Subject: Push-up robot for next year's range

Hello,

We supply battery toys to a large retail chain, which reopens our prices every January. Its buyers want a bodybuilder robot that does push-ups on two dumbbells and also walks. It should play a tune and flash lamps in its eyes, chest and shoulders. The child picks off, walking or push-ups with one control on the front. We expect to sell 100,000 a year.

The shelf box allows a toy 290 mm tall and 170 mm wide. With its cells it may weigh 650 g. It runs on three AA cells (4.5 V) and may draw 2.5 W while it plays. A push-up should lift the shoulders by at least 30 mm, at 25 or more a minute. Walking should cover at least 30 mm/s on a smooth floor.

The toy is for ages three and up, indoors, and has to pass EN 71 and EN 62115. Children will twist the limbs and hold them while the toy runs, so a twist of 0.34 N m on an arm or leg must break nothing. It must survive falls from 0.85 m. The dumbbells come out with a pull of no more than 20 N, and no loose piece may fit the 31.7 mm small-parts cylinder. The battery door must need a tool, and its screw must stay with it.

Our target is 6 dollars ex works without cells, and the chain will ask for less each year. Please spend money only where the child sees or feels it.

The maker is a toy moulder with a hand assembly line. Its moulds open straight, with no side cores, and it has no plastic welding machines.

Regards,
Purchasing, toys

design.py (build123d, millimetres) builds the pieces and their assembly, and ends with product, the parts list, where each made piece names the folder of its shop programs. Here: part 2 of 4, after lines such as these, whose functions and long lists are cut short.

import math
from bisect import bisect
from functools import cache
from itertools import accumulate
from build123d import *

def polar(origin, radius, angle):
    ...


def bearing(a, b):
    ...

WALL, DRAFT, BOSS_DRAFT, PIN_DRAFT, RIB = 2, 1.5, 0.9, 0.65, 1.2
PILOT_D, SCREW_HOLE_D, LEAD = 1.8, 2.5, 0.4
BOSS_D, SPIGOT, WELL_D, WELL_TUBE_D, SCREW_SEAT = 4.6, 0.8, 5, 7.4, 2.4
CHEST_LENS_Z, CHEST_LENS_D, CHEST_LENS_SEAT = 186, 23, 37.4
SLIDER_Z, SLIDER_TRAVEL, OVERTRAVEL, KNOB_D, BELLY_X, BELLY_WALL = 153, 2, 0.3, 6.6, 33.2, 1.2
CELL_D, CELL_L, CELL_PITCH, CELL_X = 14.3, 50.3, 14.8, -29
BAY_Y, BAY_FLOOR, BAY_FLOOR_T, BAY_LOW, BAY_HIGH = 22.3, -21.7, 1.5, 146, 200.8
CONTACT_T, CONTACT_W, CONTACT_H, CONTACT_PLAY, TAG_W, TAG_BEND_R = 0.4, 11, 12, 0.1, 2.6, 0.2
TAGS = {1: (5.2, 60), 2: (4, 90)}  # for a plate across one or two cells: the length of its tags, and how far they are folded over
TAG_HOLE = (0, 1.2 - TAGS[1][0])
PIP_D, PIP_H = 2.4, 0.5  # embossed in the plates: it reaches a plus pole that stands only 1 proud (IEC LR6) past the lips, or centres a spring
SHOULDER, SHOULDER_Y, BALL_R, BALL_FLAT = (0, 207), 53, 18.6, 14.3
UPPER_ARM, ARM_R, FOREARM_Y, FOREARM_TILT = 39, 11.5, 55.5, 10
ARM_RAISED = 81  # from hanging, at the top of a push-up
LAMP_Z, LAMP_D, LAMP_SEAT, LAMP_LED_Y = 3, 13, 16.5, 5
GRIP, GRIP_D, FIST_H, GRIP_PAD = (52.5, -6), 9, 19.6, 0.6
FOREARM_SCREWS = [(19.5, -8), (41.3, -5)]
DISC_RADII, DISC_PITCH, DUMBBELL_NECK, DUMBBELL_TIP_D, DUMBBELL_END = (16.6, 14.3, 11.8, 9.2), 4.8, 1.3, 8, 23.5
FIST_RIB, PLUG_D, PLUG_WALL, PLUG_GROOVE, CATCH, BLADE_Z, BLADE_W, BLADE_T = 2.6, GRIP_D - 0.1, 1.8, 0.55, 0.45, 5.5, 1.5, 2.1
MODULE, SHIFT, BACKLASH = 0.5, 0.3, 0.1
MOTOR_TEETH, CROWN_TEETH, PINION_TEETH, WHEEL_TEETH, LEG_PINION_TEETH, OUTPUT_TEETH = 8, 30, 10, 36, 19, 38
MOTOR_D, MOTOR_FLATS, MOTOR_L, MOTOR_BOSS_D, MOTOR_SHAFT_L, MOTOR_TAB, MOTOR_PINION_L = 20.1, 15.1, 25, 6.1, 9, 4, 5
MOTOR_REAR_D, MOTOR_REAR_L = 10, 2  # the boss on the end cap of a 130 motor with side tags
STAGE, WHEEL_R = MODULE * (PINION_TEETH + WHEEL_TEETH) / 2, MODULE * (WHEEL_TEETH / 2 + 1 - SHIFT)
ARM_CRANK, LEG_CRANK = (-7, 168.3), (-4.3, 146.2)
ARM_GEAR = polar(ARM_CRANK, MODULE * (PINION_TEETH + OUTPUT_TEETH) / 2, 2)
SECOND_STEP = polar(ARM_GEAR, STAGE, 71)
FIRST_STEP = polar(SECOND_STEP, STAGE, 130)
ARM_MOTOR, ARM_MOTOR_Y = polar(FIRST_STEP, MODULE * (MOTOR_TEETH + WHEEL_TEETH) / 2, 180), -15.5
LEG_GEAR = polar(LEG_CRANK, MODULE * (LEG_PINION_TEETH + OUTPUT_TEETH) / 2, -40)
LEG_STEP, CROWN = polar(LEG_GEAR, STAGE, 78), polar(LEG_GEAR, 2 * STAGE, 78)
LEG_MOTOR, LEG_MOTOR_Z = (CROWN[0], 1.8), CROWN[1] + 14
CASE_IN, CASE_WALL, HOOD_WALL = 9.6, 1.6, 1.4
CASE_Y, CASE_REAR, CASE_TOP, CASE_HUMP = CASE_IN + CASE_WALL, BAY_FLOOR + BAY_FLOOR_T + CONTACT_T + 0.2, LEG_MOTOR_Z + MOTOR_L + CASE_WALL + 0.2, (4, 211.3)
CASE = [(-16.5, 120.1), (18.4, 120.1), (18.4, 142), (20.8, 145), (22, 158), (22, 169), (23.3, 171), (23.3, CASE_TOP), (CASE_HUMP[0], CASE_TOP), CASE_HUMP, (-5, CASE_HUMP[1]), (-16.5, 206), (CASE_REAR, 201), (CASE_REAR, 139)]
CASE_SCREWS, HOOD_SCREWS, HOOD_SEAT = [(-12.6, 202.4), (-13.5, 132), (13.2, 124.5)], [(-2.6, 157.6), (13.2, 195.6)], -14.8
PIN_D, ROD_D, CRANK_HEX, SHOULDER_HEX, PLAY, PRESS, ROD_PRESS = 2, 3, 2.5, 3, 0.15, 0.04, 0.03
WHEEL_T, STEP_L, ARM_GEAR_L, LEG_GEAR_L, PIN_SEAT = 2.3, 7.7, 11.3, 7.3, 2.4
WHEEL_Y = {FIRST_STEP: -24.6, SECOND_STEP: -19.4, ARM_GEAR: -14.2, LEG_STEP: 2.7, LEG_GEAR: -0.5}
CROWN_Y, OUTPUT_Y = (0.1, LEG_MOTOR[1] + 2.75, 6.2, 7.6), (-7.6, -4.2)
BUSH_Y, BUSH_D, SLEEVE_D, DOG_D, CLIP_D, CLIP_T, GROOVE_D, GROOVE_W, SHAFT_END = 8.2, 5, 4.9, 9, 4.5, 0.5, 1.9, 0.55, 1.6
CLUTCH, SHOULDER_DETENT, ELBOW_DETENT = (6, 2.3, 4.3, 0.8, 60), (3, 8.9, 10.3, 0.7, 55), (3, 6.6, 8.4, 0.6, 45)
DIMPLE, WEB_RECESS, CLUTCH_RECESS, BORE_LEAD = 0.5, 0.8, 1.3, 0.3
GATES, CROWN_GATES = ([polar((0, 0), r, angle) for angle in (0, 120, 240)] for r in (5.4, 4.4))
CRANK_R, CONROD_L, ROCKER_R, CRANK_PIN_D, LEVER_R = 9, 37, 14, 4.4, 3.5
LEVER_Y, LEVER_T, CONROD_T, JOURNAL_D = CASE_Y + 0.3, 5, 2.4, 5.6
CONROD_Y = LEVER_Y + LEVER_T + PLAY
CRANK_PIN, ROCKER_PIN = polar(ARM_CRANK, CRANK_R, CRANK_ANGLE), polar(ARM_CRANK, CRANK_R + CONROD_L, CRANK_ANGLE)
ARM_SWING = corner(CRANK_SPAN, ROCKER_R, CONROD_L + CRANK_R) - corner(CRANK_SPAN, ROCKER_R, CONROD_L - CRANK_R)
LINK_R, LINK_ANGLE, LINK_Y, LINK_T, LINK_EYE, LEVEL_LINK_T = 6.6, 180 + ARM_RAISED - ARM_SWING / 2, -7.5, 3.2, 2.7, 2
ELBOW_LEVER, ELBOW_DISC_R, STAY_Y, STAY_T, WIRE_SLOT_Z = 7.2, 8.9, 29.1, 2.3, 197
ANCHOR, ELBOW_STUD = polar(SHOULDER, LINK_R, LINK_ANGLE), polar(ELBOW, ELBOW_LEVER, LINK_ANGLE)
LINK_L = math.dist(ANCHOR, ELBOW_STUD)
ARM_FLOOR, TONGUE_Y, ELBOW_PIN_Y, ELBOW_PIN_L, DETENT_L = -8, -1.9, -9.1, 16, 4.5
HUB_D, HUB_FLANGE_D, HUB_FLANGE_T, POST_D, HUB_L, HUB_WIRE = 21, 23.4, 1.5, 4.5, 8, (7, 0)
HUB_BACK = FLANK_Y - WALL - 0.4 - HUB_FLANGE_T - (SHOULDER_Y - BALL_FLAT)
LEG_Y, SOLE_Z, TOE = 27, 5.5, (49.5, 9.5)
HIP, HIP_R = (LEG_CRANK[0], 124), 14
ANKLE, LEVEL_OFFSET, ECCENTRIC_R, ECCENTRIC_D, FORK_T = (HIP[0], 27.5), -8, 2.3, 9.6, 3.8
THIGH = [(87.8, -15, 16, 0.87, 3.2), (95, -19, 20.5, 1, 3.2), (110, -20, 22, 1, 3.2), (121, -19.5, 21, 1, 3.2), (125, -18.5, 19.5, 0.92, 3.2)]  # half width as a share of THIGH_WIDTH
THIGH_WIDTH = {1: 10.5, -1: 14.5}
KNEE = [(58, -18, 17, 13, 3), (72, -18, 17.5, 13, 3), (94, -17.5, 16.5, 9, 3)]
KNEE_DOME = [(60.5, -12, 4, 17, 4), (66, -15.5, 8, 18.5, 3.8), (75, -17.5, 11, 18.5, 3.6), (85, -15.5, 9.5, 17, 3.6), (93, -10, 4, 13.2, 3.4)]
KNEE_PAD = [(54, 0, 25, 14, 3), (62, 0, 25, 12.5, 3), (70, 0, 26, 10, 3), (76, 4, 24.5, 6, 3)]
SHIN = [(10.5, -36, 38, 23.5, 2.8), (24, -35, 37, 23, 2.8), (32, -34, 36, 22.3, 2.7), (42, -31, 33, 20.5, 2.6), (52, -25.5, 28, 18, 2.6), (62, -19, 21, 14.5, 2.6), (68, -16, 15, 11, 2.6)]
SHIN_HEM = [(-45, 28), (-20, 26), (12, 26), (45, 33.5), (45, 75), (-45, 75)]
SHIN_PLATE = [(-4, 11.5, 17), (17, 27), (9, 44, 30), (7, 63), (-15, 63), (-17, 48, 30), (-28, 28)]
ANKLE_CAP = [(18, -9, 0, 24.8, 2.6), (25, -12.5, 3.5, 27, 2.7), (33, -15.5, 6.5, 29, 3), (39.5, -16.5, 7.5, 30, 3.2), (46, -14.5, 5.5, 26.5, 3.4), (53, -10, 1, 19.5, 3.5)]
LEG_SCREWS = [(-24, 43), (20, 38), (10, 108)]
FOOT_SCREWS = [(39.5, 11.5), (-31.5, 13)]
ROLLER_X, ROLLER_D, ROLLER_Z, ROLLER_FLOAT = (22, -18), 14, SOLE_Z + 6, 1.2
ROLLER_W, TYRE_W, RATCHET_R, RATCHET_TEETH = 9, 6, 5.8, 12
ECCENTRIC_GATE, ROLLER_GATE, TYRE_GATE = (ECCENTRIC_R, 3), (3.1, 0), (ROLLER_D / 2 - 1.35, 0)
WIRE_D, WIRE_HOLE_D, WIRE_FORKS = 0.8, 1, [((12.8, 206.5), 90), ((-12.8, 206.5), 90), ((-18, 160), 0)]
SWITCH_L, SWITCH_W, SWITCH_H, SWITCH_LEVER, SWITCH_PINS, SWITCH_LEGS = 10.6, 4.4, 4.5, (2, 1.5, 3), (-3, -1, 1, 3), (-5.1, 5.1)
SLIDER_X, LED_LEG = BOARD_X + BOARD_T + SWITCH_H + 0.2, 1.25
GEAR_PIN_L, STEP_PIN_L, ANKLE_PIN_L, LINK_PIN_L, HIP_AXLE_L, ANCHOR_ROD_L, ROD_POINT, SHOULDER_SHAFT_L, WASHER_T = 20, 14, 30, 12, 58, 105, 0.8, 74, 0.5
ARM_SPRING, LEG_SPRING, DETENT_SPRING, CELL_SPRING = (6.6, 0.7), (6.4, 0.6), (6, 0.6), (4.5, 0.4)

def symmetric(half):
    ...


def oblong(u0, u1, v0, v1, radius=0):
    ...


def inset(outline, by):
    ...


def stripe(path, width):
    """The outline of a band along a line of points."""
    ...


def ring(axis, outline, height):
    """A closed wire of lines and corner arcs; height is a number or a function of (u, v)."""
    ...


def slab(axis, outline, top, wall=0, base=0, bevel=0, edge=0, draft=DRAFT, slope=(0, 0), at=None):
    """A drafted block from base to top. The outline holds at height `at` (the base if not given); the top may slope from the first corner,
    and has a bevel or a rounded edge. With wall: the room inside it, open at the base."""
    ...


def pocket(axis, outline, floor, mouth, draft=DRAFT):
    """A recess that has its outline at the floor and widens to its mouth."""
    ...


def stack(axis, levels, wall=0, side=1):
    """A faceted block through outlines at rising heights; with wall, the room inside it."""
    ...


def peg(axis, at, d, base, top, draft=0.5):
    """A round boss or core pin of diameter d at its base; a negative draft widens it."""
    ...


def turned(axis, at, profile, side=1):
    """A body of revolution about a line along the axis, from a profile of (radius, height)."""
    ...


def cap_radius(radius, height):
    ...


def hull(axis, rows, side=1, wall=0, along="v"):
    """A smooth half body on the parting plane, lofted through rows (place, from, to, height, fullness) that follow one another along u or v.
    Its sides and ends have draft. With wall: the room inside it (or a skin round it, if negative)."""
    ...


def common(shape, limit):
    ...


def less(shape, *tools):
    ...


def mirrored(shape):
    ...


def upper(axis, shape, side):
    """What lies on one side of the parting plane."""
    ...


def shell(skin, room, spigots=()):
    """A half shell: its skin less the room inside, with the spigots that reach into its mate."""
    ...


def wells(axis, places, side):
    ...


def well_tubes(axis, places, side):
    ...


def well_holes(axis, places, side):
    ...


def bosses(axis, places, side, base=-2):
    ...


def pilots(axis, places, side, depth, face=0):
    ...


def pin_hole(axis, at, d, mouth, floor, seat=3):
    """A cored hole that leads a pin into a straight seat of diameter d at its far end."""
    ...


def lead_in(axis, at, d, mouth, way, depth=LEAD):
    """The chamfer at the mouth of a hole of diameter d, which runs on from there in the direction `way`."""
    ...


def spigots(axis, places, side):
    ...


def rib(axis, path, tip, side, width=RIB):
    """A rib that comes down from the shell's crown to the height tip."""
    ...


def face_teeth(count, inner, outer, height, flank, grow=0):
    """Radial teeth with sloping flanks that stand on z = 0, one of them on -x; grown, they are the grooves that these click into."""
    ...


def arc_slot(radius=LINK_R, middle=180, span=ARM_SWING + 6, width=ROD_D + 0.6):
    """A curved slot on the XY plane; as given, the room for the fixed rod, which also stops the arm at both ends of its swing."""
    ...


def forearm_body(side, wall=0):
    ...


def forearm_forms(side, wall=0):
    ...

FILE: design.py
@cache
def forearm_half(side):
    (x, z), half, finger = GRIP, FIST_H / 2, (FIST_H - 2 * GRIP_PAD - 0.4) / 4
    tongue, lug, catch = SHOULDER_Y + TONGUE_Y - FOREARM_Y, SHOULDER_Y - FOREARM_Y, x - PLUG_D / 2 + CATCH
    # Each blade springs into the groove of a dumbbell's plug, which comes out to a pull of about 15 N
    blades = [slab("Y", oblong(catch - BLADE_T, catch, z + dz - BLADE_W / 2, z + dz + BLADE_W / 2), 15, base=-1.2, draft=-0.6, at=0) for dz in (-BLADE_Z, BLADE_Z)]
    panel = lambda outline, proud: common(forearm_body(side, -proud), slab("Y", outline, side * 20, base=side * 2, at=side * 10))
    sweep = lambda grow: slab("Y", inset([(-30, 30), (-30, -30), (-2, -30), (-1, -ARM_R - 1), (ARM_R + 1, -ARM_R - 1, ARM_R), (ARM_R + 4, 30)], -grow), -20, base=3, draft=-1, at=0)  # room for the upper arm
    with BuildPart() as skin:
        add(forearm_forms(side))
        add([slab("Y", oblong(x - 3.2, x + 9.8, z + k * finger + 0.1, z + (k + 1) * finger - 0.1, 1.6), side * 10.8, bevel=1.2, draft=0.6) for k in range(-2, 2)])  # fingers
        add(common(slab("Y", oblong(x - 7, x + 7, z - half, z + half), side * 7.4, draft=0.6), peg("Z", (x, 0), GRIP_D + 3, z - FIST_H, z + FIST_H, 0).fuse(slab("Z", oblong(x - 4, x + 4, -8, 8), z + FIST_H, base=z - FIST_H, draft=0))))  # pads round the grip
        add(less(slab("Y", [(16.5, 14), (17, 3, 8), (27, -2.5, 8), (34.5, -2.5), (34.5, 14)], side * 20, base=-side, draft=-DRAFT), forearm_body(side, 0.7)), mode=Mode.SUBTRACT)  # scoop round the pod
        add([hull("Y", rows, side, along="u") for rows in ([(16, 5, 10.8, 2.8, 2.5), (19.5, 4, 11, 4.6, 2.5), (27, 2.5, 8.9, 4.8, 2.5)], [(27.8, 2.5, 8.7, 4.8, 2.5), (31.5, 1.2, 7.5, 4.4, 2.5), (34, 1.2, 6.2, 2.8, 2.5)])])  # pod on the top
        if side > 0:
            add([panel([(-5, -3, 2), (5.5, -4), (5.5, 8.5), (-3, 7.5, 2)], 0.8), panel([(6.5, -4), (10, -4, 1.5), (10, 8.5), (6.5, 8.5)], 0.8),  # elbow plates
                 panel([(-7, -6), (11, -8), (20, -4), (37, -6), (37, -11.5), (13, -16.5)], 1.2), panel(oblong(14.5, 21, -15, -8.5, 3.1), 1.9),  # guard and its boss
                 panel(oblong(9, 14.5, -18.6, -17.3), 0.7), panel(stripe([(-7.5, -9.3), (-5, -11.8), (-1.5, -13.8)], 1.2), 0.7)])  # ribs on the elbow's edge
            add([less(pocket("Y", [(22, -7), (33.5, -7.6), (33.5, -10.4), (22, -12.6)], 5, 20), forearm_body(side, -0.4)), *[peg("Y", (x, z + dz), 1.8, 12.4, 15, -5) for dz in (-4.6, 4.6)]], mode=Mode.SUBTRACT)
        else:
            add([panel([(16, -1), (24, 0), (28, -3), (34, -2), (34, 1.5), (16, 4.5)], 0.6), slab("Y", oblong(46.5, x + 3, z + half - 6, z + half - 0.8, 1.5), -11.8, base=-4, bevel=0.7)])  # side plate and thumb
            add([sweep(0), *wells("Y", FOREARM_SCREWS, side)], mode=Mode.SUBTRACT)
            add([slab("Y", [(-10.4, -10.2, 9.6), (ARM_R + 2.1, -10.2), (ARM_R + 3.4, 8), (-10.4, 10.4, 9.6)], tongue)])
            add([Pos(0, tongue, 0) * Rot(0, FOREARM_TILT - LINK_ANGLE, 0) * Rot(-90, 0, 0) * groove for groove in face_teeth(*ELBOW_DETENT, 0.03)], mode=Mode.SUBTRACT)  # the elbow lever's teeth click into these
    with BuildPart() as room:
        add(forearm_forms(side, WALL))
        ribs = [rib("Y", [(46, z + dz), (x + 9, z + dz)], -2, side) for dz in (-FIST_RIB, FIST_RIB)]  # these steady the dumbbell's plugs
        grip = peg("Z", (x, 0), GRIP_D, z - half - 1, z + half + 1, 0)
        if side > 0:
            add([*ribs, *bosses("Y", [*FOREARM_SCREWS, (0, 0)], side)], mode=Mode.SUBTRACT)
            add([grip, *pilots("Y", FOREARM_SCREWS, side, 9), pin_hole("Y", (0, 0), PIN_D + PLAY, -1, lug + ELBOW_PIN_Y + ELBOW_PIN_L + 0.3), lead_in("Y", (0, 0), PIN_D + PLAY, 0, 1)])
            add(blades, mode=Mode.SUBTRACT)
        else:
            add([*ribs, sweep(WALL), *well_tubes("Y", FOREARM_SCREWS, side)], mode=Mode.SUBTRACT)
            add([grip, *well_holes("Y", FOREARM_SCREWS, side), peg("Y", (0, 0), PIN_D + PLAY, 0, -8, 0),
                 less(slab("Y", [(-12, -ARM_R - 0.5), (ARM_R + 0.9, -ARM_R - 0.5, ARM_R), (ARM_R + 2.5, 12), (-12, 12)], lug - 0.25, base=1, at=0),
                      turned("Y", (0, 0), [((PIN_D + PLAY) / 2, lug - 1), (BOSS_D / 2, lug - 1), (BOSS_D / 2, lug - 0.03), ((PIN_D + PLAY) / 2, lug - 0.03)]))])  # gap for the fork's outer lug, which a small ring bears on
    return skin.part, room.part, [*spigots("Y", FOREARM_SCREWS, side), *(upper("Y", blade, -1) for blade in blades)] if side > 0 else []


@cache
def make_left_forearm_outer():
    return shell(*forearm_half(1))


@cache
def make_left_forearm_inner():
    return shell(*forearm_half(-1))


def make_right_forearm_outer():
    return mirrored(make_left_forearm_outer())


def make_right_forearm_inner():
    return mirrored(make_left_forearm_inner())


def dumbbell_profile():
    """One end of a dumbbell, as (radius, height) from the fist: a neck, four rounded discs and a tip."""
    profile = [(0, 0), (GRIP_D / 2 + 2, 0.3), (GRIP_D / 2 + 2.5, DUMBBELL_NECK)]
    for k, (r, next_r) in enumerate(zip(DISC_RADII, [*(r - 0.7 for r in DISC_RADII[1:]), DUMBBELL_TIP_D / 2])):
        z = DUMBBELL_NECK + k * DISC_PITCH
        profile += [(r + 0.3, z + (0.9 if k else 0.5), 1.5), (r - 0.3, z + DISC_PITCH - 0.5, 1.9), (next_r, z + DISC_PITCH)]
    return profile + [(DUMBBELL_TIP_D / 2 - 0.2, DUMBBELL_END - 0.2, 0.8), (0, DUMBBELL_END)]


def dumbbell_half():
    """Two of these, cemented face to face, make one end; the peg of each goes into the socket of the other.
    Their stubs form a closed tube, the plug, with a groove for the blade in the fist."""
    pegs, r, groove, end = [(6.5, 8), (-6.5, 8)], PLUG_D / 2, BLADE_Z - FIST_H / 2, 0.1 - FIST_H / 2
    flat, hollow = BLADE_W / 2 - 0.05, r - PLUG_WALL
    plug = [(0, 1), (r, 1), (r, groove + flat + PLUG_GROOVE), (r - PLUG_GROOVE, groove + flat), (r - PLUG_GROOVE, groove - flat), (r, groove - flat - PLUG_GROOVE), (r, end + 1.2), (r - 0.7, end), (0, end)]
    with BuildPart() as skin:
        add([upper("Y", turned("Z", (0, 0), profile), 1) for profile in (dumbbell_profile(), plug)])
    with BuildPart() as room:
        add(turned("Z", (0, 0), [(0, -11), (hollow, -11), (hollow, 2.9), (14, 3.3), (13.8, 4.3), (11.6, 5.1), (11.4, 8.6), (9.2, 9.7), (8.9, 13.4), (6.7, 14.5), (6.3, 18.3), (2.3, 18.9), (2.2, 21.7), (0, 21.9)]))
        add([peg("Y", at, 3.8, -2, 20, -BOSS_DRAFT) for at in pegs], mode=Mode.SUBTRACT)
        add(peg("Y", pegs[1], 1.9, -1, 4, 0))
    return skin.part, room.part, [turned("Y", pegs[0], [(0, 0), (0.9, 0), (0.9, -2), (0.6, -2.4), (0, -2.4)])]


def make_dumbbell_half():
    return shell(*dumbbell_half())


# ---------------------------------------------------------------- Left leg and foot

def thigh(side, wall=0):
    return hull("Y", [(z, a, b, w * THIGH_WIDTH[side], n) for z, a, b, w, n in THIGH], side, wall)


def leg_forms(side, wall=0):
    barrel = 4.2 if side > 0 else LEG_Y - CASE_Y - 1.2
    return [thigh(side, wall), hull("Y", KNEE, side, wall),
            hull("Y", [(z, a, b, w - (side < 0), n) for z, a, b, w, n in KNEE_DOME], side, wall), hull("Y", KNEE_PAD, side, wall),
            peg("Y", HIP, 2 * (HIP_R - wall), -side * (wall > 0), side * (barrel - wall), DRAFT),
            slab("Y", [(-22.5, 101), (-10, 101), (-10, 124.3), (-21, 124.3), (-22.5, 121)], side * 8, wall, bevel=2),  # back of the thigh
            slab("Y", [(-35.3, 28.5), (-20, 28), (-20, 50), (-27, 50), (-33.5, 43), (-35.3, 33)], side * 8.5, wall, bevel=2),  # calf
            slab("Y", oblong(-21, -12, 59, 68, 3), side * 7, wall, edge=2),  # tendon
            common(hull("Y", SHIN, side, wall - 2), slab("Y", SHIN_PLATE, side * 40, wall, at=side * 22)),
            *([common(hull("Y", ANKLE_CAP, side, wall), slab("Y", oblong(-30, 30, 10, 60), 40, base=8)), slab("Y", [(-10, 101, 2), (14, 97.5, 2), (13.5, 121, 2), (-7, 121, 2)], 12.8, wall * 1.3, base=4, bevel=1, at=10)] if side > 0 else [])]  # ankle cap and thigh panel


@cache
def leg_half(side):
    (x, z), inner, slot = HIP, CASE_Y + 1.2 - LEG_Y, ECCENTRIC_D / 2 + 0.1
    with BuildPart() as skin:
        add(common(hull("Y", SHIN, side), slab("Y", SHIN_HEM, side * 40)))
        add(leg_forms(side))
        add([slab("Y", oblong(15, 19.4, h - 1.25, h + 1.25, 0.8), side * 6.3, bevel=0.6) for h in (79.5, 83, 86.5)])  # ribs over the knee
        add(common(thigh(side, -1.2), slab("Y", oblong(-25, -8, 94.5, 99.5), side * 20)))  # band behind it
        if side > 0:
            add(slab("Y", oblong(-6.5, 6, 90, 101), 11.6, base=5, bevel=0.8))
            add(common(hull("Y", KNEE_DOME, side, -1), slab("Y", [(-7.5, 67, 1), (1.5, 67, 1), (1.5, 82), (-7.5, 82)], 30, base=8, at=18)))  # tongue on the knee
            add(less(pocket("Y", [(-7, 85.5, 1.5), (2.5, 85.5, 1.5), (2.5, 91), (-7.5, 91)], 12, 25), hull("Y", KNEE_DOME, side, 0.5)), mode=Mode.SUBTRACT)  # panel over it
            add(common(hull("Y", KNEE_PAD, side, -1.5), slab("Y", [(10, 62), (18, 61), (18.5, 72), (12, 73)], 30, base=4, at=12)))  # cheek of the knee pad
            add([pocket("Y", [(-6, 108.5, 1), (10.3, 102.5, 1), (10, 118.5, 1), (-4.3, 118.5, 1)], 11.8, 15), slab("Y", [(-10, 59.5), (2, 59.5), (0, 53.5), (-8, 53.5)], 15.9, base=30, slope=(0, -0.33), at=18),
                 less(pocket("Y", oblong(-15, 6, 39.5, 40.5), 15, 35, 0.6), hull("Y", ANKLE_CAP, side, 0.5), hull("Y", SHIN, side, -2.3))], mode=Mode.SUBTRACT)
            add([peg("Y", (5.3, 115.5), 2.6, 11.3, 12.6, 10), slab("Y", oblong(7, 11, 109.5, 113.5), 12.4, base=11.3), slab("Y", oblong(-5.8, -2.2, 53, 61), 18.4, base=15.5, bevel=0.6)])
        else:
            top = LEG_CRANK[1] + 5.5
            add(slab("Y", [(x - slot - 7, z + 6), (x + slot + 7, z + 6), (x + slot + 4.3, top), (x + slot, top), (x + slot, z + HIP_R + 0.5, slot - 0.4), (x - slot, z + HIP_R + 0.5, slot - 0.4), (x - slot, top), (x - slot - 4.3, top)], inner, draft=0.6, at=inner + FORK_T))  # fork for the eccentric
            add([*wells("Y", LEG_SCREWS, side), lead_in("Y", HIP, ROD_D + PLAY, inner, 1)], mode=Mode.SUBTRACT)
    with BuildPart() as room:
        add([hull("Y", SHIN, side, WALL), *leg_forms(side, WALL)])
        inside = [peg("Y", ANKLE, ROD_D + 2.4, side * 8.9, side * 40, -BOSS_DRAFT), *[rib("Y", [(-22, h), (-7, h)], LEVEL_LINK_T / 2 + 0.3, side) for h in (76, 114)]]  # the ribs keep the link from buckling
        eye, clear = x + LEVEL_OFFSET, ROD_D / 2 + 1.8
        inside += [rib("Y", [(a, z), (b, z)], -2, side, 2) for a, b in ((eye - 12, eye - clear), (eye + clear, x - 2))]  # its top eye lies between these, in line with the axle
        relief = peg("Y", ANKLE, ROD_D - 0.6, side * 14, 25.3 if side > 0 else -22.5, PIN_DRAFT)
        if side > 0:
            backing = slab("Y", [(-11.5, 62.5), (3.5, 62.5), (1.5, 52), (-9.5, 52)], 13.2, base=30, slope=(0, -0.33), draft=-1, at=18)
            stop = rib("Y", [(eye - clear - 1, z), (x + ROD_D / 2, z)], HIP_AXLE_L / 2 - LEG_Y + 0.3, side)  # keeps both axles from wandering
            add([*inside, backing, stop, *bosses("Y", LEG_SCREWS, side)], mode=Mode.SUBTRACT)
            add([relief, pin_hole("Y", ANKLE, ROD_D + 0.05, 8, ANKLE_PIN_L / 2 + 0.2), *[pin for at, depth in zip(LEG_SCREWS, (11, 16, 9.5)) for pin in pilots("Y", [at], side, depth)]])
        else:
            add([*inside, *well_tubes("Y", LEG_SCREWS, side), peg("Y", HIP, ROD_D + 3, -1.5, -20, -BOSS_DRAFT)], mode=Mode.SUBTRACT)
            add([relief, *well_holes("Y", LEG_SCREWS, side), pin_hole("Y", ANKLE, ROD_D + 0.05, -8, -ANKLE_PIN_L / 2), pin_hole("Y", HIP, ROD_D + PLAY, 0, -16, 4), peg("Y", (x + LEVEL_OFFSET, z), ROD_D + 2.2, -10, -16, 0),
                 less(slab("Y", oblong(x - slot - 8, x + slot + 8, z + 5, top + 1), inner + FORK_T, base=1, draft=0.6, at=inner), peg("Y", HIP, 2 * HIP_R + 0.1, 2, inner, -PIN_DRAFT))])
    return skin.part, room.part, spigots("Y", LEG_SCREWS, side) if side > 0 else []


@cache
def make_left_leg_outer():
    return shell(*leg_half(1))


@cache
def make_left_leg_inner():
    return shell(*leg_half(-1))


def make_right_leg_outer():
    return mirrored(make_left_leg_outer())


def make_right_leg_inner():
    return mirrored(make_left_leg_inner())


def foot_forms(side, wall=0):
    low, (toe, tip) = SOLE_Z - 3, TOE
    return [stack("Y", [(0, [(8, low), (44.5, low), TOE, (43, 17.5), (8, 17.5)]), (11, [(8.3, low), (44.2, low), (toe - 0.3, tip), (42.8, 17.2), (8.3, 17.2)]),
                        (16.5, [(8.6, low), (39, low), (43.5, tip - 0.3), (37.5, 16.8), (9, 16.8)]), (21.3, [(10.5, low), (33, low), (36, 8.7), (33, 12), (13, 12)])], wall, side),  # toe
            stack("Y", [(0, oblong(-35.5, -13, low, 16.5)), (15.8, oblong(-35, -13.5, low, 16)), (19.8, [(-32, low), (-15, low), (-17, 12), (-32, 12)])], wall, side),  # heel
            slab("Y", oblong(-20, 15, low, 15.5), side * 17.3, wall, bevel=2),
            slab("Y", [(-28, 9), (37, 9), (35, 19.5, 3), (22, 23.3), (-25.5, 21.8)], side * 14.5, wall, bevel=2.5),
            slab("Y", [(-25, 10), (41.5, 10), (39.5, 20.5, 5), (28, 25.3), (8, 27.3), (-23, 24)], side * 8.5, wall, edge=2),  # instep
            slab("Y", [(-40.6, low), (-26, low), (-26, 22.5), (-34.5, 22.2, 5), (-41.3, 17)], side * 6, wall, bevel=1),  # heel block
            slab("Y", oblong(ANKLE[0] - 14, ANKLE[0] + 7, 12, ANKLE[1] + 5.5, 4), side * 8.7, wall)]  # ankle lug

@cache
def foot_half(side):
    link_pin, half = (ANKLE[0] + LEVEL_OFFSET, ANKLE[1]), ROLLER_W / 2 + 0.3
    sole = lambda wall: slab("Y", oblong(-60, 60, SOLE_Z + wall, 60), side * 40, base=-side * 3, draft=1, at=0)
    slot = lambda x, r: oblong(x - r, x + ROLLER_FLOAT + r, ROLLER_Z - r, ROLLER_Z + r, r - 0.05)
    with BuildPart() as skin:
        add(foot_forms(side))
        add(peg("Y", FOOT_SCREWS[1], 10.5, 0, side * 15, DRAFT))  # heel barrel
        add([slab("Y", stripe([polar(FOOT_SCREWS[1], r, angle) for r in (4, 6.3)], 2), side * 14.4, bevel=0.5, draft=1) for angle in (80, 120)])  # its ribs
        add(sole(0), mode=Mode.INTERSECT)
        add(pocket("Y", [(15, 7.2), (31, 7.2), (30, 10.6), (16, 10.6)], side * 20.8, side * 25, 20), mode=Mode.SUBTRACT)
        if side < 0:
            add(wells("Y", FOOT_SCREWS, side), mode=Mode.SUBTRACT)
    with BuildPart() as room:
        add(foot_forms(side, WALL))
        add(sole(WALL), mode=Mode.INTERSECT)
        add([peg("Y", ANKLE, ROD_D + 2.6, -side * 2, side * 10, -BOSS_DRAFT), peg("Y", link_pin, ROD_D + 2.4, side * (LEVEL_LINK_T / 2 + 0.3), side * 10, -BOSS_DRAFT),
             rib("Y", [(link_pin[0] - 4, ANKLE[1] + 3), (ANKLE[0] + 2, ANKLE[1] + 3)], LEVEL_LINK_T / 2 + 0.5, side, 3),
             *[slab("Y", slot(x, 2.3), side * 30, base=side * half, draft=-BOSS_DRAFT) for x in ROLLER_X],  # the rollers' axles float in these
             *[rib("Y", [(x, SOLE_Z), (x, z + 6)] if x > 0 else [(x, z), (x - 9, z)], -2, side, 2 if side > 0 else 4) for x, z in FOOT_SCREWS]], mode=Mode.SUBTRACT)
        if side > 0:
            add([*bosses("Y", FOOT_SCREWS, side), *[rib("Y", [(x + RATCHET_R + 0.3, ROLLER_Z), (x + RATCHET_R + 4, ROLLER_Z)], TYRE_W - ROLLER_W / 2 + 0.5, side) for x in ROLLER_X]], mode=Mode.SUBTRACT)  # pawls
            add([rib("Y", [(x + 3, ROLLER_Z), (x + RATCHET_R + 4.5, ROLLER_Z)], half + 0.2, side, 2) for x in ROLLER_X], mode=Mode.SUBTRACT)  # their buttresses
            add(pilots("Y", FOOT_SCREWS, side, 14.5))
        else:
            add(well_tubes("Y", FOOT_SCREWS, side), mode=Mode.SUBTRACT)
            add(well_holes("Y", FOOT_SCREWS, side))
        add([pin_hole("Y", ANKLE, ROD_D + PLAY, -side * 3, side * 10, 4), pin_hole("Y", link_pin, ROD_D + 0.03, 0, side * 6.2, 2.5),
             slab("Y", oblong(link_pin[0] - 3.8, link_pin[0] + 3.8, ANKLE[1] + 3, ANKLE[1] + 8), side * (LEVEL_LINK_T / 2 + 0.4), base=-side),
             *[slab("Y", slot(x, (PIN_D + PLAY) / 2), side * (GEAR_PIN_L / 2 + 0.3), base=side * 3, draft=PIN_DRAFT, at=side * 10) for x in ROLLER_X],
             *[slab("Y", slot(x, 0.7), side * (18 if x > 0 else 16), base=side * 9, draft=PIN_DRAFT) for x in ROLLER_X],
             *[slab("Y", oblong(x - 6.3, x + ROLLER_FLOAT + 6.3, SOLE_Z - 1, SOLE_Z + WALL + 0.6), side * half, base=-side) for x in ROLLER_X]])
    return skin.part, room.part, spigots("Y", FOOT_SCREWS, side) if side > 0 else []


@cache
def make_left_foot_outer():
    return shell(*foot_half(1))


@cache
def make_left_foot_inner():
    return shell(*foot_half(-1))


def make_right_foot_outer():
    return mirrored(make_left_foot_outer())


def make_right_foot_inner():
    return mirrored(make_left_foot_inner())


# ---------------------------------------------------------------- Lenses and slider

def make_chest_lens():
    """A shallow dome on a flange, with a grid of prisms inside that scatters the light; z = 0 is the flange's back."""
    r = CHEST_LENS_D / 2 - 0.15
    with BuildPart() as lens:
        with BuildSketch(Plane.XZ):
            with BuildLine():
                Polyline((0, 1.8), (r - 1.4, 1.2), (r - 1.3, 0), (r + 1.8, 0), (r + 1.8, 1.2), (r, 1.2), (r - 0.05, 2.7))
                RadiusArc((r - 0.05, 2.7), (0, 4), -cap_radius(r - 0.05, 1.3))
                Line((0, 4), (0, 1.8))
            make_face()
        revolve(axis=Axis.Z)
        cells = [(2.4 * i, 2.4 * j) for i in range(-3, 4) for j in range(-3, 4) if math.hypot(i, j) < 3.3]
        add([slab("Z", oblong(x - 1.1, x + 1.1, y - 1.1, y + 1.1), 0.9 - 0.06 * math.hypot(x, y), base=2 - 0.06 * math.hypot(x, y), draft=40) for x, y in cells])
        add([slab("Z", oblong(-2, 2, y - 0.6, y + 0.6), -1.5, base=1.5) for y in (1 - r, r - 1)])  # tabs at top and bottom
    return lens.part


def make_shoulder_lens():
    """A faceted dome whose flange is trapped in the shoulder's seam; z = 0 is the flange's back."""
    r, crown = LAMP_D / 2, cap_radius(LAMP_D / 2 - 0.05, 2.1)
    with BuildPart() as lens:
        with BuildSketch(Plane.XZ):
            with BuildLine():
                Polyline((0, 2.7), (r - 1.5, 1.6), (r - 1.4, 0), (r + 1, 0), (r + 1, 1.2), (r, 1.2), (r - 0.05, 2.6))
                RadiusArc((r - 0.05, 2.6), (0, 4.7), -crown)
                Line((0, 4.7), (0, 2.7))
            make_face()
        revolve(axis=Axis.Z)
        Box(3 * r, LAMP_D + 0.7, 3 * r, mode=Mode.INTERSECT)
        ways = [Vector(2.25 * i, 2.25 * j, math.sqrt(crown ** 2 - 2.25 ** 2 * (i * i + j * j))).normalized() for i in range(-2, 3) for j in range(-2, 3) if abs(i * j) < 4]
        facet = slab("Z", oblong(-1.1, 1.1, -1.1, 1.1), 0.7, base=-0.3, draft=45)
        add([facet.moved(Plane(Vector(0, 0, 4.7 - crown) + way * crown, x_dir=Vector(0, 1, 0).cross(way), z_dir=way).location) for way in ways])
    return lens.part


def make_slider():
    """A ribbed knob on a plate that covers its slot; it sits on the switch's lever. x is the way it slides."""
    plate, high = BELLY_X - BELLY_WALL - PLAY - SLIDER_X, BELLY_X + 1.8 - SLIDER_X
    with BuildPart() as slider:
        with BuildSketch():
            RectangleRounded(KNOB_D + 4 * SLIDER_TRAVEL + 2 * OVERTRAVEL, KNOB_D + 2.8, 2.5)
        extrude(amount=plate)
        add(peg("Z", (0, 0), KNOB_D, plate, high, 1))
        with Locations((0, 0, high)), GridLocations(1.5, 1, 3, 1):
            Box(0.6, KNOB_D, 0.6, mode=Mode.SUBTRACT)
        Box(SWITCH_LEVER[0] + 0.05, SWITCH_LEVER[1] - PRESS, 2 * SWITCH_LEVER[2], mode=Mode.SUBTRACT)
    return slider.part


# ---------------------------------------------------------------- Gearbox (side 1: left, -1: right). Gears lie along z, which is the robot's Y.

def motor_outline(grow=0):
    with BuildSketch() as outline:
        Circle(MOTOR_D / 2 + grow)
        Rectangle(MOTOR_D + 2, MOTOR_FLATS + 2 * grow, mode=Mode.INTERSECT)
    return outline.sketch


def motor_socket(grow, top, draft):
    """The form of the arm motor's can, grown, from the gearbox's right wall out to `top`."""
    (x, z), half, base = ARM_MOTOR, MOTOR_FLATS / 2 + grow, 1 - CASE_IN
    return common(peg("Y", ARM_MOTOR, MOTOR_D + 2 * (grow + (base - top) * math.tan(math.radians(draft))), base, top, draft), slab("Y", oblong(x - half, x + half, z - 15, z + 15), top, base=base, draft=draft, at=top))


def motor_tunnel(clear=0):
    return motor_socket(RIB + 0.05 + clear, ARM_MOTOR_Y - 1.1 - clear, 1.1)


def pin_boss(at, face, root, beside=None):
    """A boss for a gear's pin, with the face that the gear runs against; it stands off centre where it passes the wheel at `beside`."""
    return peg("Y", polar(at, 0.5, bearing(beside, at)) if beside else at, BOSS_D, face, root, -BOSS_DRAFT)


def pin_seat(at, face, floor):
    return [pin_hole("Y", at, PIN_D + 0.03, face - math.copysign(0.5, floor - face), floor, min(abs(floor - face), 2.8)), lead_in("Y", at, PIN_D + 0.03, face, math.copysign(1, floor - face), 0.3)]


@cache
def case_half(side):
    """The leg train lies between the halves, under its upright motor. The arm motor lies across them, and its train on the right half's outer face."""
    axles, (x, y), out, wall = [HIP, (HIP[0] + LEVEL_OFFSET, HIP[1]), ANCHOR], LEG_MOTOR, side * (CASE_Y + 1), side * CASE_Y
    pin_end, pin_floor = side * (GEAR_PIN_L / 2 + 0.1 * (side > 0)), lambda at, length: WHEEL_Y[at] - PIN_SEAT + length
    if side > 0:  # place, thrust face, floor of the pin's hole, wheel that the boss passes
        pins = [(CROWN, CROWN_Y[3] + 0.05, pin_end, None), (LEG_STEP, WHEEL_Y[LEG_STEP] + PLAY, pin_end, None), (LEG_GEAR, WHEEL_Y[LEG_GEAR] + PLAY, pin_end, LEG_STEP),
                (ARM_GEAR, WHEEL_Y[ARM_GEAR] + ARM_GEAR_L + PLAY, pin_floor(ARM_GEAR, GEAR_PIN_L), CROWN)]
    else:
        pins = [(CROWN, CROWN_Y[0] - 0.25, pin_end, LEG_STEP), (LEG_STEP, WHEEL_Y[LEG_STEP] - STEP_L - PLAY, pin_end, None), (LEG_GEAR, WHEEL_Y[LEG_GEAR] - LEG_GEAR_L - PLAY, pin_end, None)]
    steps = [(at, WHEEL_Y[at] + STEP_L + PLAY, pin_floor(at, STEP_PIN_L), beside) for at, beside in ((FIRST_STEP, SECOND_STEP), (SECOND_STEP, ARM_GEAR))]
    with BuildPart() as skin:
        add(slab("Y", CASE, wall, draft=0.6))
        add(pocket("Y", [(LEG_CRANK[0] - 1, LEG_CRANK[1] + side * 7.4), (LEG_CRANK[0] + 1, LEG_CRANK[1] + side * 7.4), (LEG_CRANK[0], LEG_CRANK[1] + side * 9.4)], side * (CASE_Y - 0.3), out), mode=Mode.SUBTRACT)  # the eccentric's throw is set to this mark
        if side > 0:
            add(slab("Y", oblong(CASE_HUMP[0] - 2, 15.5, CASE_TOP - 1, CASE_HUMP[1] - 0.1), wall, draft=0.6))  # a fin between the wires and the rocker
            add([peg("Y", polar(ARM_GEAR, 0.5, bearing(CROWN, ARM_GEAR)), 2.4, pins[3][2] + RIB, out, -BOSS_DRAFT), *[lead_in("Y", at, ROD_D + 0.05, wall, -side) for at in axles]], mode=Mode.SUBTRACT)
        else:
            add([motor_tunnel(), *[pin_boss(at, face, -CASE_IN, beside) for at, face, _, beside in steps], *[peg("Y", at, BOSS_D, -CASE_IN, HOOD_SEAT, BOSS_DRAFT) for at in HOOD_SCREWS]])
            add([*wells("Y", CASE_SCREWS, side), *[hole for at, face, floor, _ in steps for hole in pin_seat(at, face, floor)],
                 *[hole for at in HOOD_SCREWS for hole in (pin_hole("Y", at, PILOT_D, HOOD_SEAT - 1, -CASE_IN + 1), lead_in("Y", at, PILOT_D, HOOD_SEAT, 1, 0.3))]], mode=Mode.SUBTRACT)
    with BuildPart() as room:
        add(slab("Y", CASE, wall, CASE_WALL, draft=0.6))
        add([*[pin_boss(at, face, out, beside) for at, face, _, beside in pins], *[peg("Y", at, ROD_D + 2.4, side * 7.7, out, -BOSS_DRAFT) for at in axles],
             *[rib("Y", [(x - 11.6, LEG_MOTOR_Z + dz), (x + 13, LEG_MOTOR_Z + dz)], -2, side) for dz in (6, 16)],  # the leg motor's cradle
             slab("Y", oblong(x - 4.3, x + 13, LEG_MOTOR_Z - 1.5, LEG_MOTOR_Z - 0.05), out, base=-side * 2, draft=-0.7, at=side * CASE_IN),
             *[rib("Y", [at, end], -2, side, 2 if side > 0 else 4) for at, end in zip(CASE_SCREWS, [(-15.5, 208), (-21, 132), (19, 119)])]], mode=Mode.SUBTRACT)
        if side > 0:
            add([*bosses("Y", CASE_SCREWS, side), peg("Y", (x, CROWN[1] + 7.3), 2.4, CROWN_Y[2] + 0.1, out, -BOSS_DRAFT)], mode=Mode.SUBTRACT)  # the pad backs the crown under the motor's pinion
            add([slab("Y", oblong(x - d / 2, x + d / 2, LEG_MOTOR_Z + low, LEG_MOTOR_Z + high), y, base=-1, draft=0) for d, low, high in ((MOTOR_D + 0.1, 0, MOTOR_L - 4), (MOTOR_BOSS_D + 0.1, -2, 2), (MOTOR_REAR_D + 0.1, MOTOR_L - 2, MOTOR_L + 2))])
            add([slab("Y", oblong(CASE_HUMP[0], 18, CASE_TOP, CASE_HUMP[1] + 2), CASE_IN, base=-1, draft=0.6, at=0), *pilots("Y", CASE_SCREWS, side, CASE_IN),
                 peg("Y", ARM_MOTOR, MOTOR_REAR_D + 0.1, 0, out, 0), lead_in("Y", ARM_MOTOR, MOTOR_REAR_D + 0.1, CASE_IN, 1)])
        else:
            add([*well_tubes("Y", CASE_SCREWS, side), pin_boss(SECOND_STEP, steps[1][2] + RIB, out)], mode=Mode.SUBTRACT)
            add([*well_holes("Y", CASE_SCREWS, side), motor_socket(0.05, ARM_MOTOR_Y, 1.1), peg("Y", ARM_MOTOR, MOTOR_BOSS_D + 0.1, -CASE_Y, ARM_MOTOR_Y - 2, 0), peg("Y", ARM_GEAR, 7, -CASE_IN + 1, out, 0),
                 slab("Y", oblong(1.5, 7.5, CASE_TOP - 2.5, CASE_TOP + 3), -8.6, base=1), *[lead_in("Y", at, ROD_D - ROD_PRESS, side * 7.7, side) for at in axles]])  # the notch lets the motors' wires out
        add([Solid.extrude(Plane((x, y, LEG_MOTOR_Z)) * motor_outline(0.05).face(), (0, 0, MOTOR_L - 4)), *[peg("Z", LEG_MOTOR, d + 0.1, z - 2, z + 2, 0) for d, z in ((MOTOR_BOSS_D, LEG_MOTOR_Z), (MOTOR_REAR_D, LEG_MOTOR_Z + MOTOR_L))],
             *[hole for at, face, floor, _ in pins for hole in pin_seat(at, face, floor)], *[peg("Y", at, ROD_D + (0.05 if side > 0 else -ROD_PRESS), 0, out, 0) for at in axles],
             *[hole for at in (ARM_CRANK, LEG_CRANK) for hole in (peg("Y", at, BUSH_D + PLAY, 0, out, 0), lead_in("Y", at, BUSH_D + PLAY, side * CASE_IN, side, 0.3))],
             pin_hole("Y", SHOULDER, JOURNAL_D + PLAY if side > 0 else SHOULDER_HEX + 1, -side, out)])
    tips = [upper("Y", less(pin_boss(at, face, out, beside), *pin_seat(at, face, floor)), -1) for at, face, floor, beside in pins if face < 0]
    return skin.part, room.part, spigots("Y", CASE_SCREWS, side) + tips if side > 0 else []


@cache
def hood_half():
    """A stepped cover over the arm train, which holds the outer ends of its pins."""
    wheels = [(FIRST_STEP, None), (SECOND_STEP, FIRST_STEP), (ARM_GEAR, SECOND_STEP)]
    drums = [*((at, WHEEL_R + 0.5, WHEEL_Y[at] - 0.6) for at, _ in wheels), (ARM_MOTOR, 3.8, WHEEL_Y[FIRST_STEP] - 0.6), (ARM_CRANK, CLIP_D / 2 + 1, HOOD_SEAT), *((at, BOSS_D / 2, HOOD_SEAT) for at in HOOD_SCREWS)]
    with BuildPart() as skin:
        add([peg("Y", at, 2 * (r + HOOD_WALL), top - HOOD_WALL, -CASE_Y, -BOSS_DRAFT) for at, r, top in drums])
        add([pin_boss(at, WHEEL_Y[at] - PIN_SEAT - RIB, -CASE_Y, beside) for at, beside in wheels])
    with BuildPart() as room:
        add([motor_tunnel(0.1), *[peg("Y", at, 2 * r, top, 1 - CASE_Y, -BOSS_DRAFT) for at, r, top in drums]])
        add([pin_boss(at, WHEEL_Y[at] - PLAY, -30, beside) for at, beside in wheels], mode=Mode.SUBTRACT)
        add([*[hole for at, _ in wheels for hole in pin_seat(at, WHEEL_Y[at] - PLAY, WHEEL_Y[at] - PIN_SEAT - 0.1)], *[peg("Y", at, SCREW_HOLE_D, -CASE_Y, HOOD_SEAT - 3, 0) for at in HOOD_SCREWS]])
    return skin.part, room.part, []


def make_gear_cover():
    return shell(*hood_half())


def make_gearbox_left():
    return shell(*case_half(1))


def make_gearbox_right():
    return shell(*case_half(-1))


def toothed(teeth, shift, low, high):
    """A spur gear with 20 degree involute flanks and a tooth on +x."""
    pitch, angle = MODULE * teeth / 2, math.radians(20)
    base, root, tip = pitch * math.cos(angle), pitch - MODULE * (1.25 - shift), pitch + MODULE * (1 + shift - 0.1 * (shift > 0))
    involute = lambda r: math.tan(a := math.acos(min(base / r, 1))) - a
    half = lambda r: math.degrees((MODULE * (math.pi / 2 + 2 * shift * math.tan(angle)) - BACKLASH / 2) / (2 * pitch) + involute(pitch) - involute(r))
    start, edges = max(base, root), []
    radii = (start, (start + tip) / 2, tip)
    for k in range(teeth):
        at = lambda r, way, step=0: Vector(*polar((0, 0), r, 360 * (k + step) / teeth + way * half(r)), low)
        edges += [Edge.make_three_point_arc(*(at(r, -1) for r in radii)), Edge.make_line(at(tip, -1), at(tip, 1)), Edge.make_three_point_arc(*(at(r, 1) for r in radii[::-1])), Edge.make_line(at(root, 1), at(root, -1, 1))]
        edges += [Edge.make_line(at(root, way), at(start, way)) for way in (-1, 1) if start > root]
    return Solid.extrude(Face(Wire(edges)), (0, 0, high - low))


def web_recess(outer, face, depth):
    """A ring cored out of a wheel's face, which keeps its wall even and sinks the gates' scars; the depth is negative in an upper face."""
    return turned("Z", (0, 0), [(3.6, face - depth), (3.9, face + depth), (outer - 0.3, face + depth), (outer, face - depth)])


def dimple(at, face, way, d=2):
    """Sinks a gate's scar under a face, in the direction `way`."""
    return peg("Z", at, d + 0.4, face - DIMPLE * way, face + DIMPLE * way, 20)


def bore(d, low=None, high=None):
    """A hole along z, with a lead-in at each end that is given."""
    return [peg("Z", (0, 0), d, -20, 20, 0), *(lead_in("Z", (0, 0), d, mouth, way, BORE_LEAD) for mouth, way in ((low, 1), (high, -1)) if mouth is not None)]


def hexagon(across, low, high, turn=0):
    with BuildPart() as bar:
        with BuildSketch(Plane.XY.offset(low)):
            RegularPolygon(across / 2, 6, major_radius=False, rotation=turn)
        extrude(amount=high - low)
    return bar.part


def hexagon_bore(across, mouth, end, turn=0):
    """A tight socket for a hexagon shaft, with a lead-in at its mouth."""
    way = math.copysign(1, end - mouth)
    return [hexagon(across - PRESS, mouth - way, end, turn), lead_in("Z", (0, 0), across - 0.1, mouth, way)]


def make_motor_pinion():
    with BuildPart() as pinion:
        add(toothed(MOTOR_TEETH, SHIFT, 0, MOTOR_PINION_L))
        add(bore(PIN_D - 0.03), mode=Mode.SUBTRACT)
    return pinion.part


def make_crown_gear():
    """Its long, close bore and a pad behind its rim keep the teeth 0.75 deep in the motor's pinion."""
    end, face, back, hub = CROWN_Y
    pitch = MODULE * CROWN_TEETH / 2
    section = lambda r, root, tip: ring("X", [(-root / 2, face + 0.1), (root / 2, face + 0.1), (tip / 2, face - 1.05), (-tip / 2, face - 1.05)], r)
    tooth = Solid.make_loft([section(pitch - 0.1, 1.1, 0.42), section(pitch + 1, 1.6, 0.26)], ruled=True)
    with BuildPart() as gear:
        add([peg("Z", (0, 0), 2 * pitch + 2.2, face, back, 0), peg("Z", (0, 0), BOSS_D, back, hub), toothed(PINION_TEETH, SHIFT, end, face)])
        with PolarLocations(0, CROWN_TEETH):
            add(tooth)
        add([*bore(PIN_D + 0.09, end, hub), *[dimple(at, back, -1) for at in CROWN_GATES]], mode=Mode.SUBTRACT)
    return gear.part


def compound_gear(teeth, length):
    """A wheel with a pinion on it; z = 0 is the wheel's outer face."""
    with BuildPart() as gear:
        add([toothed(WHEEL_TEETH, -SHIFT, 0, WHEEL_T), toothed(teeth, SHIFT, WHEEL_T, length)])
        add([*bore(PIN_D + PLAY, 0, length), web_recess(7, 0, WEB_RECESS)], mode=Mode.SUBTRACT)
    return gear.part


def make_step_gear():
    return compound_gear(PINION_TEETH, STEP_L)


def make_arm_gear():
    """Its pinion stands on a plain neck, which reaches through the gearbox's wall.
    It runs on past the clutch gear, which so rides out of its dog clear of the pin's boss."""
    with BuildPart() as gear:
        add([compound_gear(PINION_TEETH, ARM_GEAR_L), peg("Z", (0, 0), 6.4, WHEEL_T, -CASE_IN + 1 - WHEEL_Y[ARM_GEAR])])
        add(bore(PIN_D + PLAY), mode=Mode.SUBTRACT)
    return gear.part


def make_leg_gear():
    return compound_gear(LEG_PINION_TEETH, LEG_GEAR_L)


def make_clutch_gear():
    """It turns and slides on the dog's sleeve. Greased, it rides out of the dog's teeth at about 0.18 N m in the arm drive and 0.08 in the leg drive: at half the motors' stall torque."""
    low, high = OUTPUT_Y
    with BuildPart() as gear:
        add(toothed(OUTPUT_TEETH, -SHIFT, low, high))
        add([*bore(SLEEVE_D + PLAY, low), web_recess(7.6, high, -CLUTCH_RECESS), *[Pos(0, 0, low) * groove for groove in face_teeth(*CLUTCH, 0.03)]], mode=Mode.SUBTRACT)
    return gear.part


def make_clutch_dog():
    """The crank shaft's right journal. Its sleeve butts against the bush's, so that the stack is solid from clip to clip and the spring's length is fixed."""
    (face, seat), r, s, collar = OUTPUT_Y, BUSH_D / 2, SLEEVE_D / 2, PLAY - CASE_IN
    with BuildPart() as dog:
        add(turned("Z", (0, 0), [(0, -LEVER_Y), (r - 0.3, -LEVER_Y), (r, 0.3 - LEVER_Y), (r, collar), (DOG_D / 2, collar), (DOG_D / 2, face), (s, face), (s, seat + 1), (s - 0.05, -0.3), (s - 0.3, 0), (0, 0)]))
        add([Pos(0, 0, face) * tooth for tooth in face_teeth(*CLUTCH)])
        add(hexagon_bore(CRANK_HEX, -LEVER_Y, 1), mode=Mode.SUBTRACT)
    return dog.part


def make_shaft_bush():
    """The crank shaft's left journal, and the seat of the clutch spring."""
    r, s, collar = BUSH_D / 2, SLEEVE_D / 2, CASE_IN - PLAY
    with BuildPart() as bush:
        add(turned("Z", (0, 0), [(0, 0), (s - 0.3, 0), (s - 0.1, 0.3), (s, BUSH_Y), (r + 1.1, BUSH_Y), (r + 1.1, collar), (r, collar), (r, LEVER_Y - 0.3), (r - 0.3, LEVER_Y), (0, LEVER_Y)]))
        add(hexagon_bore(CRANK_HEX, 0, LEVER_Y + 1), mode=Mode.SUBTRACT)
    return bush.part


def coil_spring(d, wire, length):
    with BuildPart() as spring:
        add(peg("Z", (0, 0), d, 0, length, 0))
        add(bore(d - 2 * wire), mode=Mode.SUBTRACT)
    return spring.part


def make_arm_clutch_spring():
    return coil_spring(*ARM_SPRING, BUSH_Y - OUTPUT_Y[1])


def make_leg_clutch_spring():
    return coil_spring(*LEG_SPRING, BUSH_Y - OUTPUT_Y[1])


def make_detent_spring():
    return coil_spring(*DETENT_SPRING, DETENT_L)


def lever(length):
    """An arm with a pin for the connecting rod, along +x."""
    top, r, pin_top = LEVER_Y + LEVER_T, CRANK_PIN_D / 2, CONROD_Y + CONROD_T + PLAY
    with BuildPart() as arm:
        add(slab("Z", oblong(-LEVER_R, length + LEVER_R, -LEVER_R, LEVER_R, LEVER_R - 0.1), top, base=LEVER_Y, draft=1))
        add(turned("Z", (length, 0), [(0, top), (r, top), (r, pin_top - 0.3), (r - 0.3, pin_top), (0, pin_top)]))
        add([peg("Z", (length, 0), PILOT_D, 0, 25, 0), lead_in("Z", (length, 0), PILOT_D, pin_top, -1, 0.3), pocket("Z", oblong(3.5, length - 2.6, -1.8, 1.8, 1), LEVER_Y + 1.8, top + 1)], mode=Mode.SUBTRACT)
    return arm.part


def make_crank():
    with BuildPart() as arm:
        add(lever(CRANK_R))
        add(hexagon_bore(CRANK_HEX, LEVER_Y, 20), mode=Mode.SUBTRACT)
    return arm.part


def make_rocker():
    """Its journal runs in the gearbox's wall, and its sleeve reaches to the shoulder's hub, so it can't leave its place."""
    turn, top, end, r = bearing(SHOULDER, ROCKER_PIN) - ARM_RAISED, LEVER_Y + LEVER_T, SHOULDER_Y - BALL_FLAT - HUB_L - 0.3, JOURNAL_D / 2
    with BuildPart() as arm:
        add([lever(ROCKER_R), turned("Z", (0, 0), [(0, CASE_IN), (r - 0.3, CASE_IN), (r, CASE_IN + 0.3), (r, LEVER_Y), (0, LEVER_Y)]), peg("Z", (0, 0), JOURNAL_D + 0.6, top - 1, end, PIN_DRAFT)])
        add([*hexagon_bore(SHOULDER_HEX, CASE_IN, end, turn), peg("Z", (0, 0), SHOULDER_HEX + 0.55, top + 5, end + 1, -PIN_DRAFT)], mode=Mode.SUBTRACT)
    return arm.part


def link(length, pin, eye, thickness, width, funnel=0.3):
    """A bar with two eyes. They are countersunk at z = 0; the first by `funnel`, where a pointed rod has to find it inside a closed limb."""
    with BuildPart() as bar:
        with BuildSketch():
            Rectangle(length, width, align=(Align.MIN, Align.CENTER))
            with Locations((0, 0), (length, 0)):
                Circle(eye)
                Circle((pin + PLAY) / 2, mode=Mode.SUBTRACT)
        extrude(amount=thickness)
        add([lead_in("Z", (x, 0), pin + PLAY, 0, 1, depth) for x, depth in ((0, funnel), (length, 0.3))], mode=Mode.SUBTRACT)
    return bar.part


def make_connecting_rod():
    """Its shank is set out from the eyes, to pass over the crank shaft's clip."""
    lift, half, clear, span = SHAFT_END + 0.4, 2.3, 3.3, 5.9
    with BuildPart() as rod:
        add(link(CONROD_L, CRANK_PIN_D, LEVER_R, CONROD_T, 2 * half))
        add(slab("Z", oblong(clear, CONROD_L - clear, -half, half), lift + CONROD_T, base=CONROD_T, draft=1))
        add(slab("Z", oblong(span, CONROD_L - span, -2 * half, 2 * half), lift, base=-1, draft=10, at=lift), mode=Mode.SUBTRACT)
    return rod.part


def make_elbow_link():
    """It buckles at 128 N; the elbow's detent lets no more than 35 N reach it."""
    return link(LINK_L, ROD_D, LINK_EYE, LINK_T, 3, 0.7)


def make_level_link():
    return link(HIP[1] - ANKLE[1], ROD_D, ROD_D, LEVEL_LINK_T, 4.8, 0.7)


def make_elbow_lever():
    """The link holds it by its stud on +x, and a spring presses its teeth into the forearm's tongue; they click over at about 0.16 N m. z is the shoulder's y."""
    back, hub, r = ARM_FLOOR + DETENT_L, ARM_FLOOR + 1.4, ROD_D / 2
    with BuildPart() as disc:
        add([peg("Z", (0, 0), 2 * ELBOW_DISC_R, back, TONGUE_Y, 0), peg("Z", (0, 0), POST_D, back, hub, BOSS_DRAFT), *[Pos(0, 0, TONGUE_Y) * tooth for tooth in face_teeth(*ELBOW_DETENT)],
             turned("Z", (ELBOW_LEVER, 0), [(0, LINK_Y + 0.3), (r - 0.3, LINK_Y + 0.3), (r, LINK_Y + 0.6), (r, back), (0, back)])])
        add(bore(PIN_D + PLAY, hub, TONGUE_Y), mode=Mode.SUBTRACT)
    return disc.part


def make_eccentric():
    with BuildPart() as disc:
        add(turned("Z", (ECCENTRIC_R, 0), [(0, LEVER_Y), (ECCENTRIC_D / 2, LEVER_Y), (ECCENTRIC_D / 2, LEVER_Y + LEVER_T - 0.6), (ECCENTRIC_D / 2 - 0.4, LEVER_Y + LEVER_T), (0, LEVER_Y + LEVER_T)]))
        add([*hexagon_bore(CRANK_HEX, LEVER_Y, 20), peg("Z", (ECCENTRIC_R + 1.9, 0), 3, 0, 20, 0), dimple(ECCENTRIC_GATE, LEVER_Y, 1)], mode=Mode.SUBTRACT)
    return disc.part


def make_shoulder_hub():
    """Runs in the torso's flank; z = 0 is the face that the shoulder sits on. A spring on the post holds the shoulder on three teeth, which click over at about 0.22 N m.
    The wide slot lets the lamp's wires follow the shoulder when they do. The post carries the arm, so the shaft's socket ends well under its rounded root."""
    r, under, post, top = HUB_D / 2, HUB_BACK + HUB_FLANGE_T, POST_D / 2, WALL + DETENT_L
    floor = SHOULDER_SHAFT_L / 2 - (SHOULDER_Y - BALL_FLAT)
    with BuildPart() as hub:
        add(turned("Z", (0, 0), [(0, top), (post - 0.35, top), (post - 0.05, top - 0.3), (post, WALL), (post, 0, LEAD), (r, 0), (r, under), (HUB_FLANGE_D / 2, under), (HUB_FLANGE_D / 2, HUB_BACK),
                                 (r - 1.4, HUB_BACK), (r - 1.5, -WALL), (3.4, -WALL), (3.3, -HUB_L), (0, -HUB_L)]))
        add(face_teeth(*SHOULDER_DETENT))
        add([*hexagon_bore(SHOULDER_HEX, -HUB_L, floor), peg("Z", (0, 0), PILOT_D, 0.6, top + 1, 0), lead_in("Z", (0, 0), PILOT_D, top, -1, 0.3)], mode=Mode.SUBTRACT)
        for slot in (arc_slot(), arc_slot(HUB_WIRE[0], 0, 2 * ARM_SWING, 2.6)):
            extrude(slot, 5, both=True, mode=Mode.SUBTRACT)
    return hub.part


def make_roller():
    """A drum for the tyre beside a toothed wheel, which jams on the foot's pawl when the axle slips forward."""
    drum, low = ROLLER_D / 2 - 2, -ROLLER_W / 2
    with BuildPart() as roller:
        with BuildSketch(Plane.XY.offset(low + TYRE_W)):
            Polygon(*[polar((0, 0), r, 360 * (k + step) / RATCHET_TEETH) for k in range(RATCHET_TEETH) for r, step in ((RATCHET_R, -0.1), (RATCHET_R, 0.1), (RATCHET_R - 1, 0.25), (RATCHET_R - 1, 0.75))], align=None)
        extrude(amount=ROLLER_W - TYRE_W)
        add(peg("Z", (0, 0), 2 * drum + 0.12, low + TYRE_W, low, 0.6))
        add([*bore(PIN_D - PRESS, low, -low), dimple(ROLLER_GATE, -low, -1), turned("Z", (0, 0), [(2.1, low - 1), (2.2, 1.8), (drum - 1.5, 1.8), (drum - 1.3, low - 1)])], mode=Mode.SUBTRACT)
    return roller.part


def make_tyre():
    r, low = ROLLER_D / 2, -ROLLER_W / 2
    with BuildPart() as tyre:
        add(turned("Z", (0, 0), [(r - 2.25, low + 0.2), (r, low + 0.2, 0.6), (r, low + TYRE_W, 0.6), (r - 2.25, low + TYRE_W)]))  # stretched 5 % onto its drum
        add(dimple(TYRE_GATE, low + TYRE_W, -1, 1.4), mode=Mode.SUBTRACT)
    return tyre.part


def round_rod(d, length):
    with BuildPart() as rod:
        Cylinder(d / 2, length)
        chamfer(rod.edges().filter_by(GeomType.CIRCLE), ROD_POINT)
    return rod.part


def make_hip_axle():
    return round_rod(ROD_D, HIP_AXLE_L)


def make_anchor_rod():
    return round_rod(ROD_D, ANCHOR_ROD_L)


def hexagon_shaft(across, low, high, grooves=()):
    """Drawn hexagon with turned ends; each groove, given by its lower side, takes a DIN 6799 clip."""
    r, point = across / 2 + 0.5, across / 2 - LEAD
    with BuildPart() as shaft:
        add(hexagon(across, low, high))
        add(turned("Z", (0, 0), [(0, low), (point, low), (r, low + r - point), (r, high - r + point), (point, high), (0, high)]), mode=Mode.INTERSECT)
        for z in grooves:
            add(turned("Z", (0, 0), oblong(GROOVE_D / 2, r, z, z + GROOVE_W)), mode=Mode.SUBTRACT)
    return shaft.part


def crank_shaft(low, high):
    """Clips at both ends of the stack of hubs, which reaches from low to high, carry the clutch spring."""
    return hexagon_shaft(CRANK_HEX, low - SHAFT_END, high + SHAFT_END, (low - GROOVE_W, high))


def make_shoulder_shaft():
    return hexagon_shaft(SHOULDER_HEX, -SHOULDER_SHAFT_L / 2, SHOULDER_SHAFT_L / 2)


def make_arm_crank_shaft():
    return crank_shaft(-LEVER_Y, LEVER_Y + LEVER_T)


def make_leg_crank_shaft():
    return crank_shaft(-LEVER_Y - LEVER_T, LEVER_Y + LEVER_T)

# ---------------------------------------------------------------- Electrics

def contact_outline(cells):
    """A flat plate across one or two cells, with a tag under each that goes through the bay's floor; a single one's tag takes a wire."""
    half, length = (cells - 1) * CELL_PITCH / 2, TAGS[cells][0]
    tags = [(x + p[0], *p[1:]) for x in sorted({-half, half}) for p in symmetric([(-TAG_W / 2, 0), (-TAG_W / 2, -length, 0.8)])]
    side = half + CONTACT_W / 2
    return [(-side, 0, 0.5), *tags, (side, 0, 0.5), (side, CONTACT_H, 2), (-side, CONTACT_H, 2)]


def contact_pips(cells):
    """Where the cells' axes meet a plate."""
    return [((k - (cells - 1) / 2) * CELL_PITCH, BAY_FLOOR - CELL_X) for k in range(cells)]


def contact_blank(cells):
    pips = lambda face: [peg("Z", at, PIP_D + 2 * PIP_H, face, face + PIP_H, 45) for at in contact_pips(cells)]
    with BuildPart() as plate:
        add([slab("Z", contact_outline(cells), CONTACT_T, draft=0), *pips(CONTACT_T)])
        add(pips(0), mode=Mode.SUBTRACT)
        if cells == 1:
            add(peg("Z", TAG_HOLE, WIRE_HOLE_D, -1, 1, 0), mode=Mode.SUBTRACT)
    return plate.part


def tag_fold(cells):
    """Where the fold behind the bay's floor starts, the length that it takes, and where it puts the tags' ends."""
    start, angle = TAG_BEND_R - BAY_FLOOR_T, TAGS[cells][1]
    allowance, line = math.radians(angle) * (TAG_BEND_R + CONTACT_T / 2), Pos(0, start, CONTACT_T + TAG_BEND_R)
    return start, allowance, line * Rot(-angle, 0, 0) * line.inverse() * Pos(0, allowance, 0)
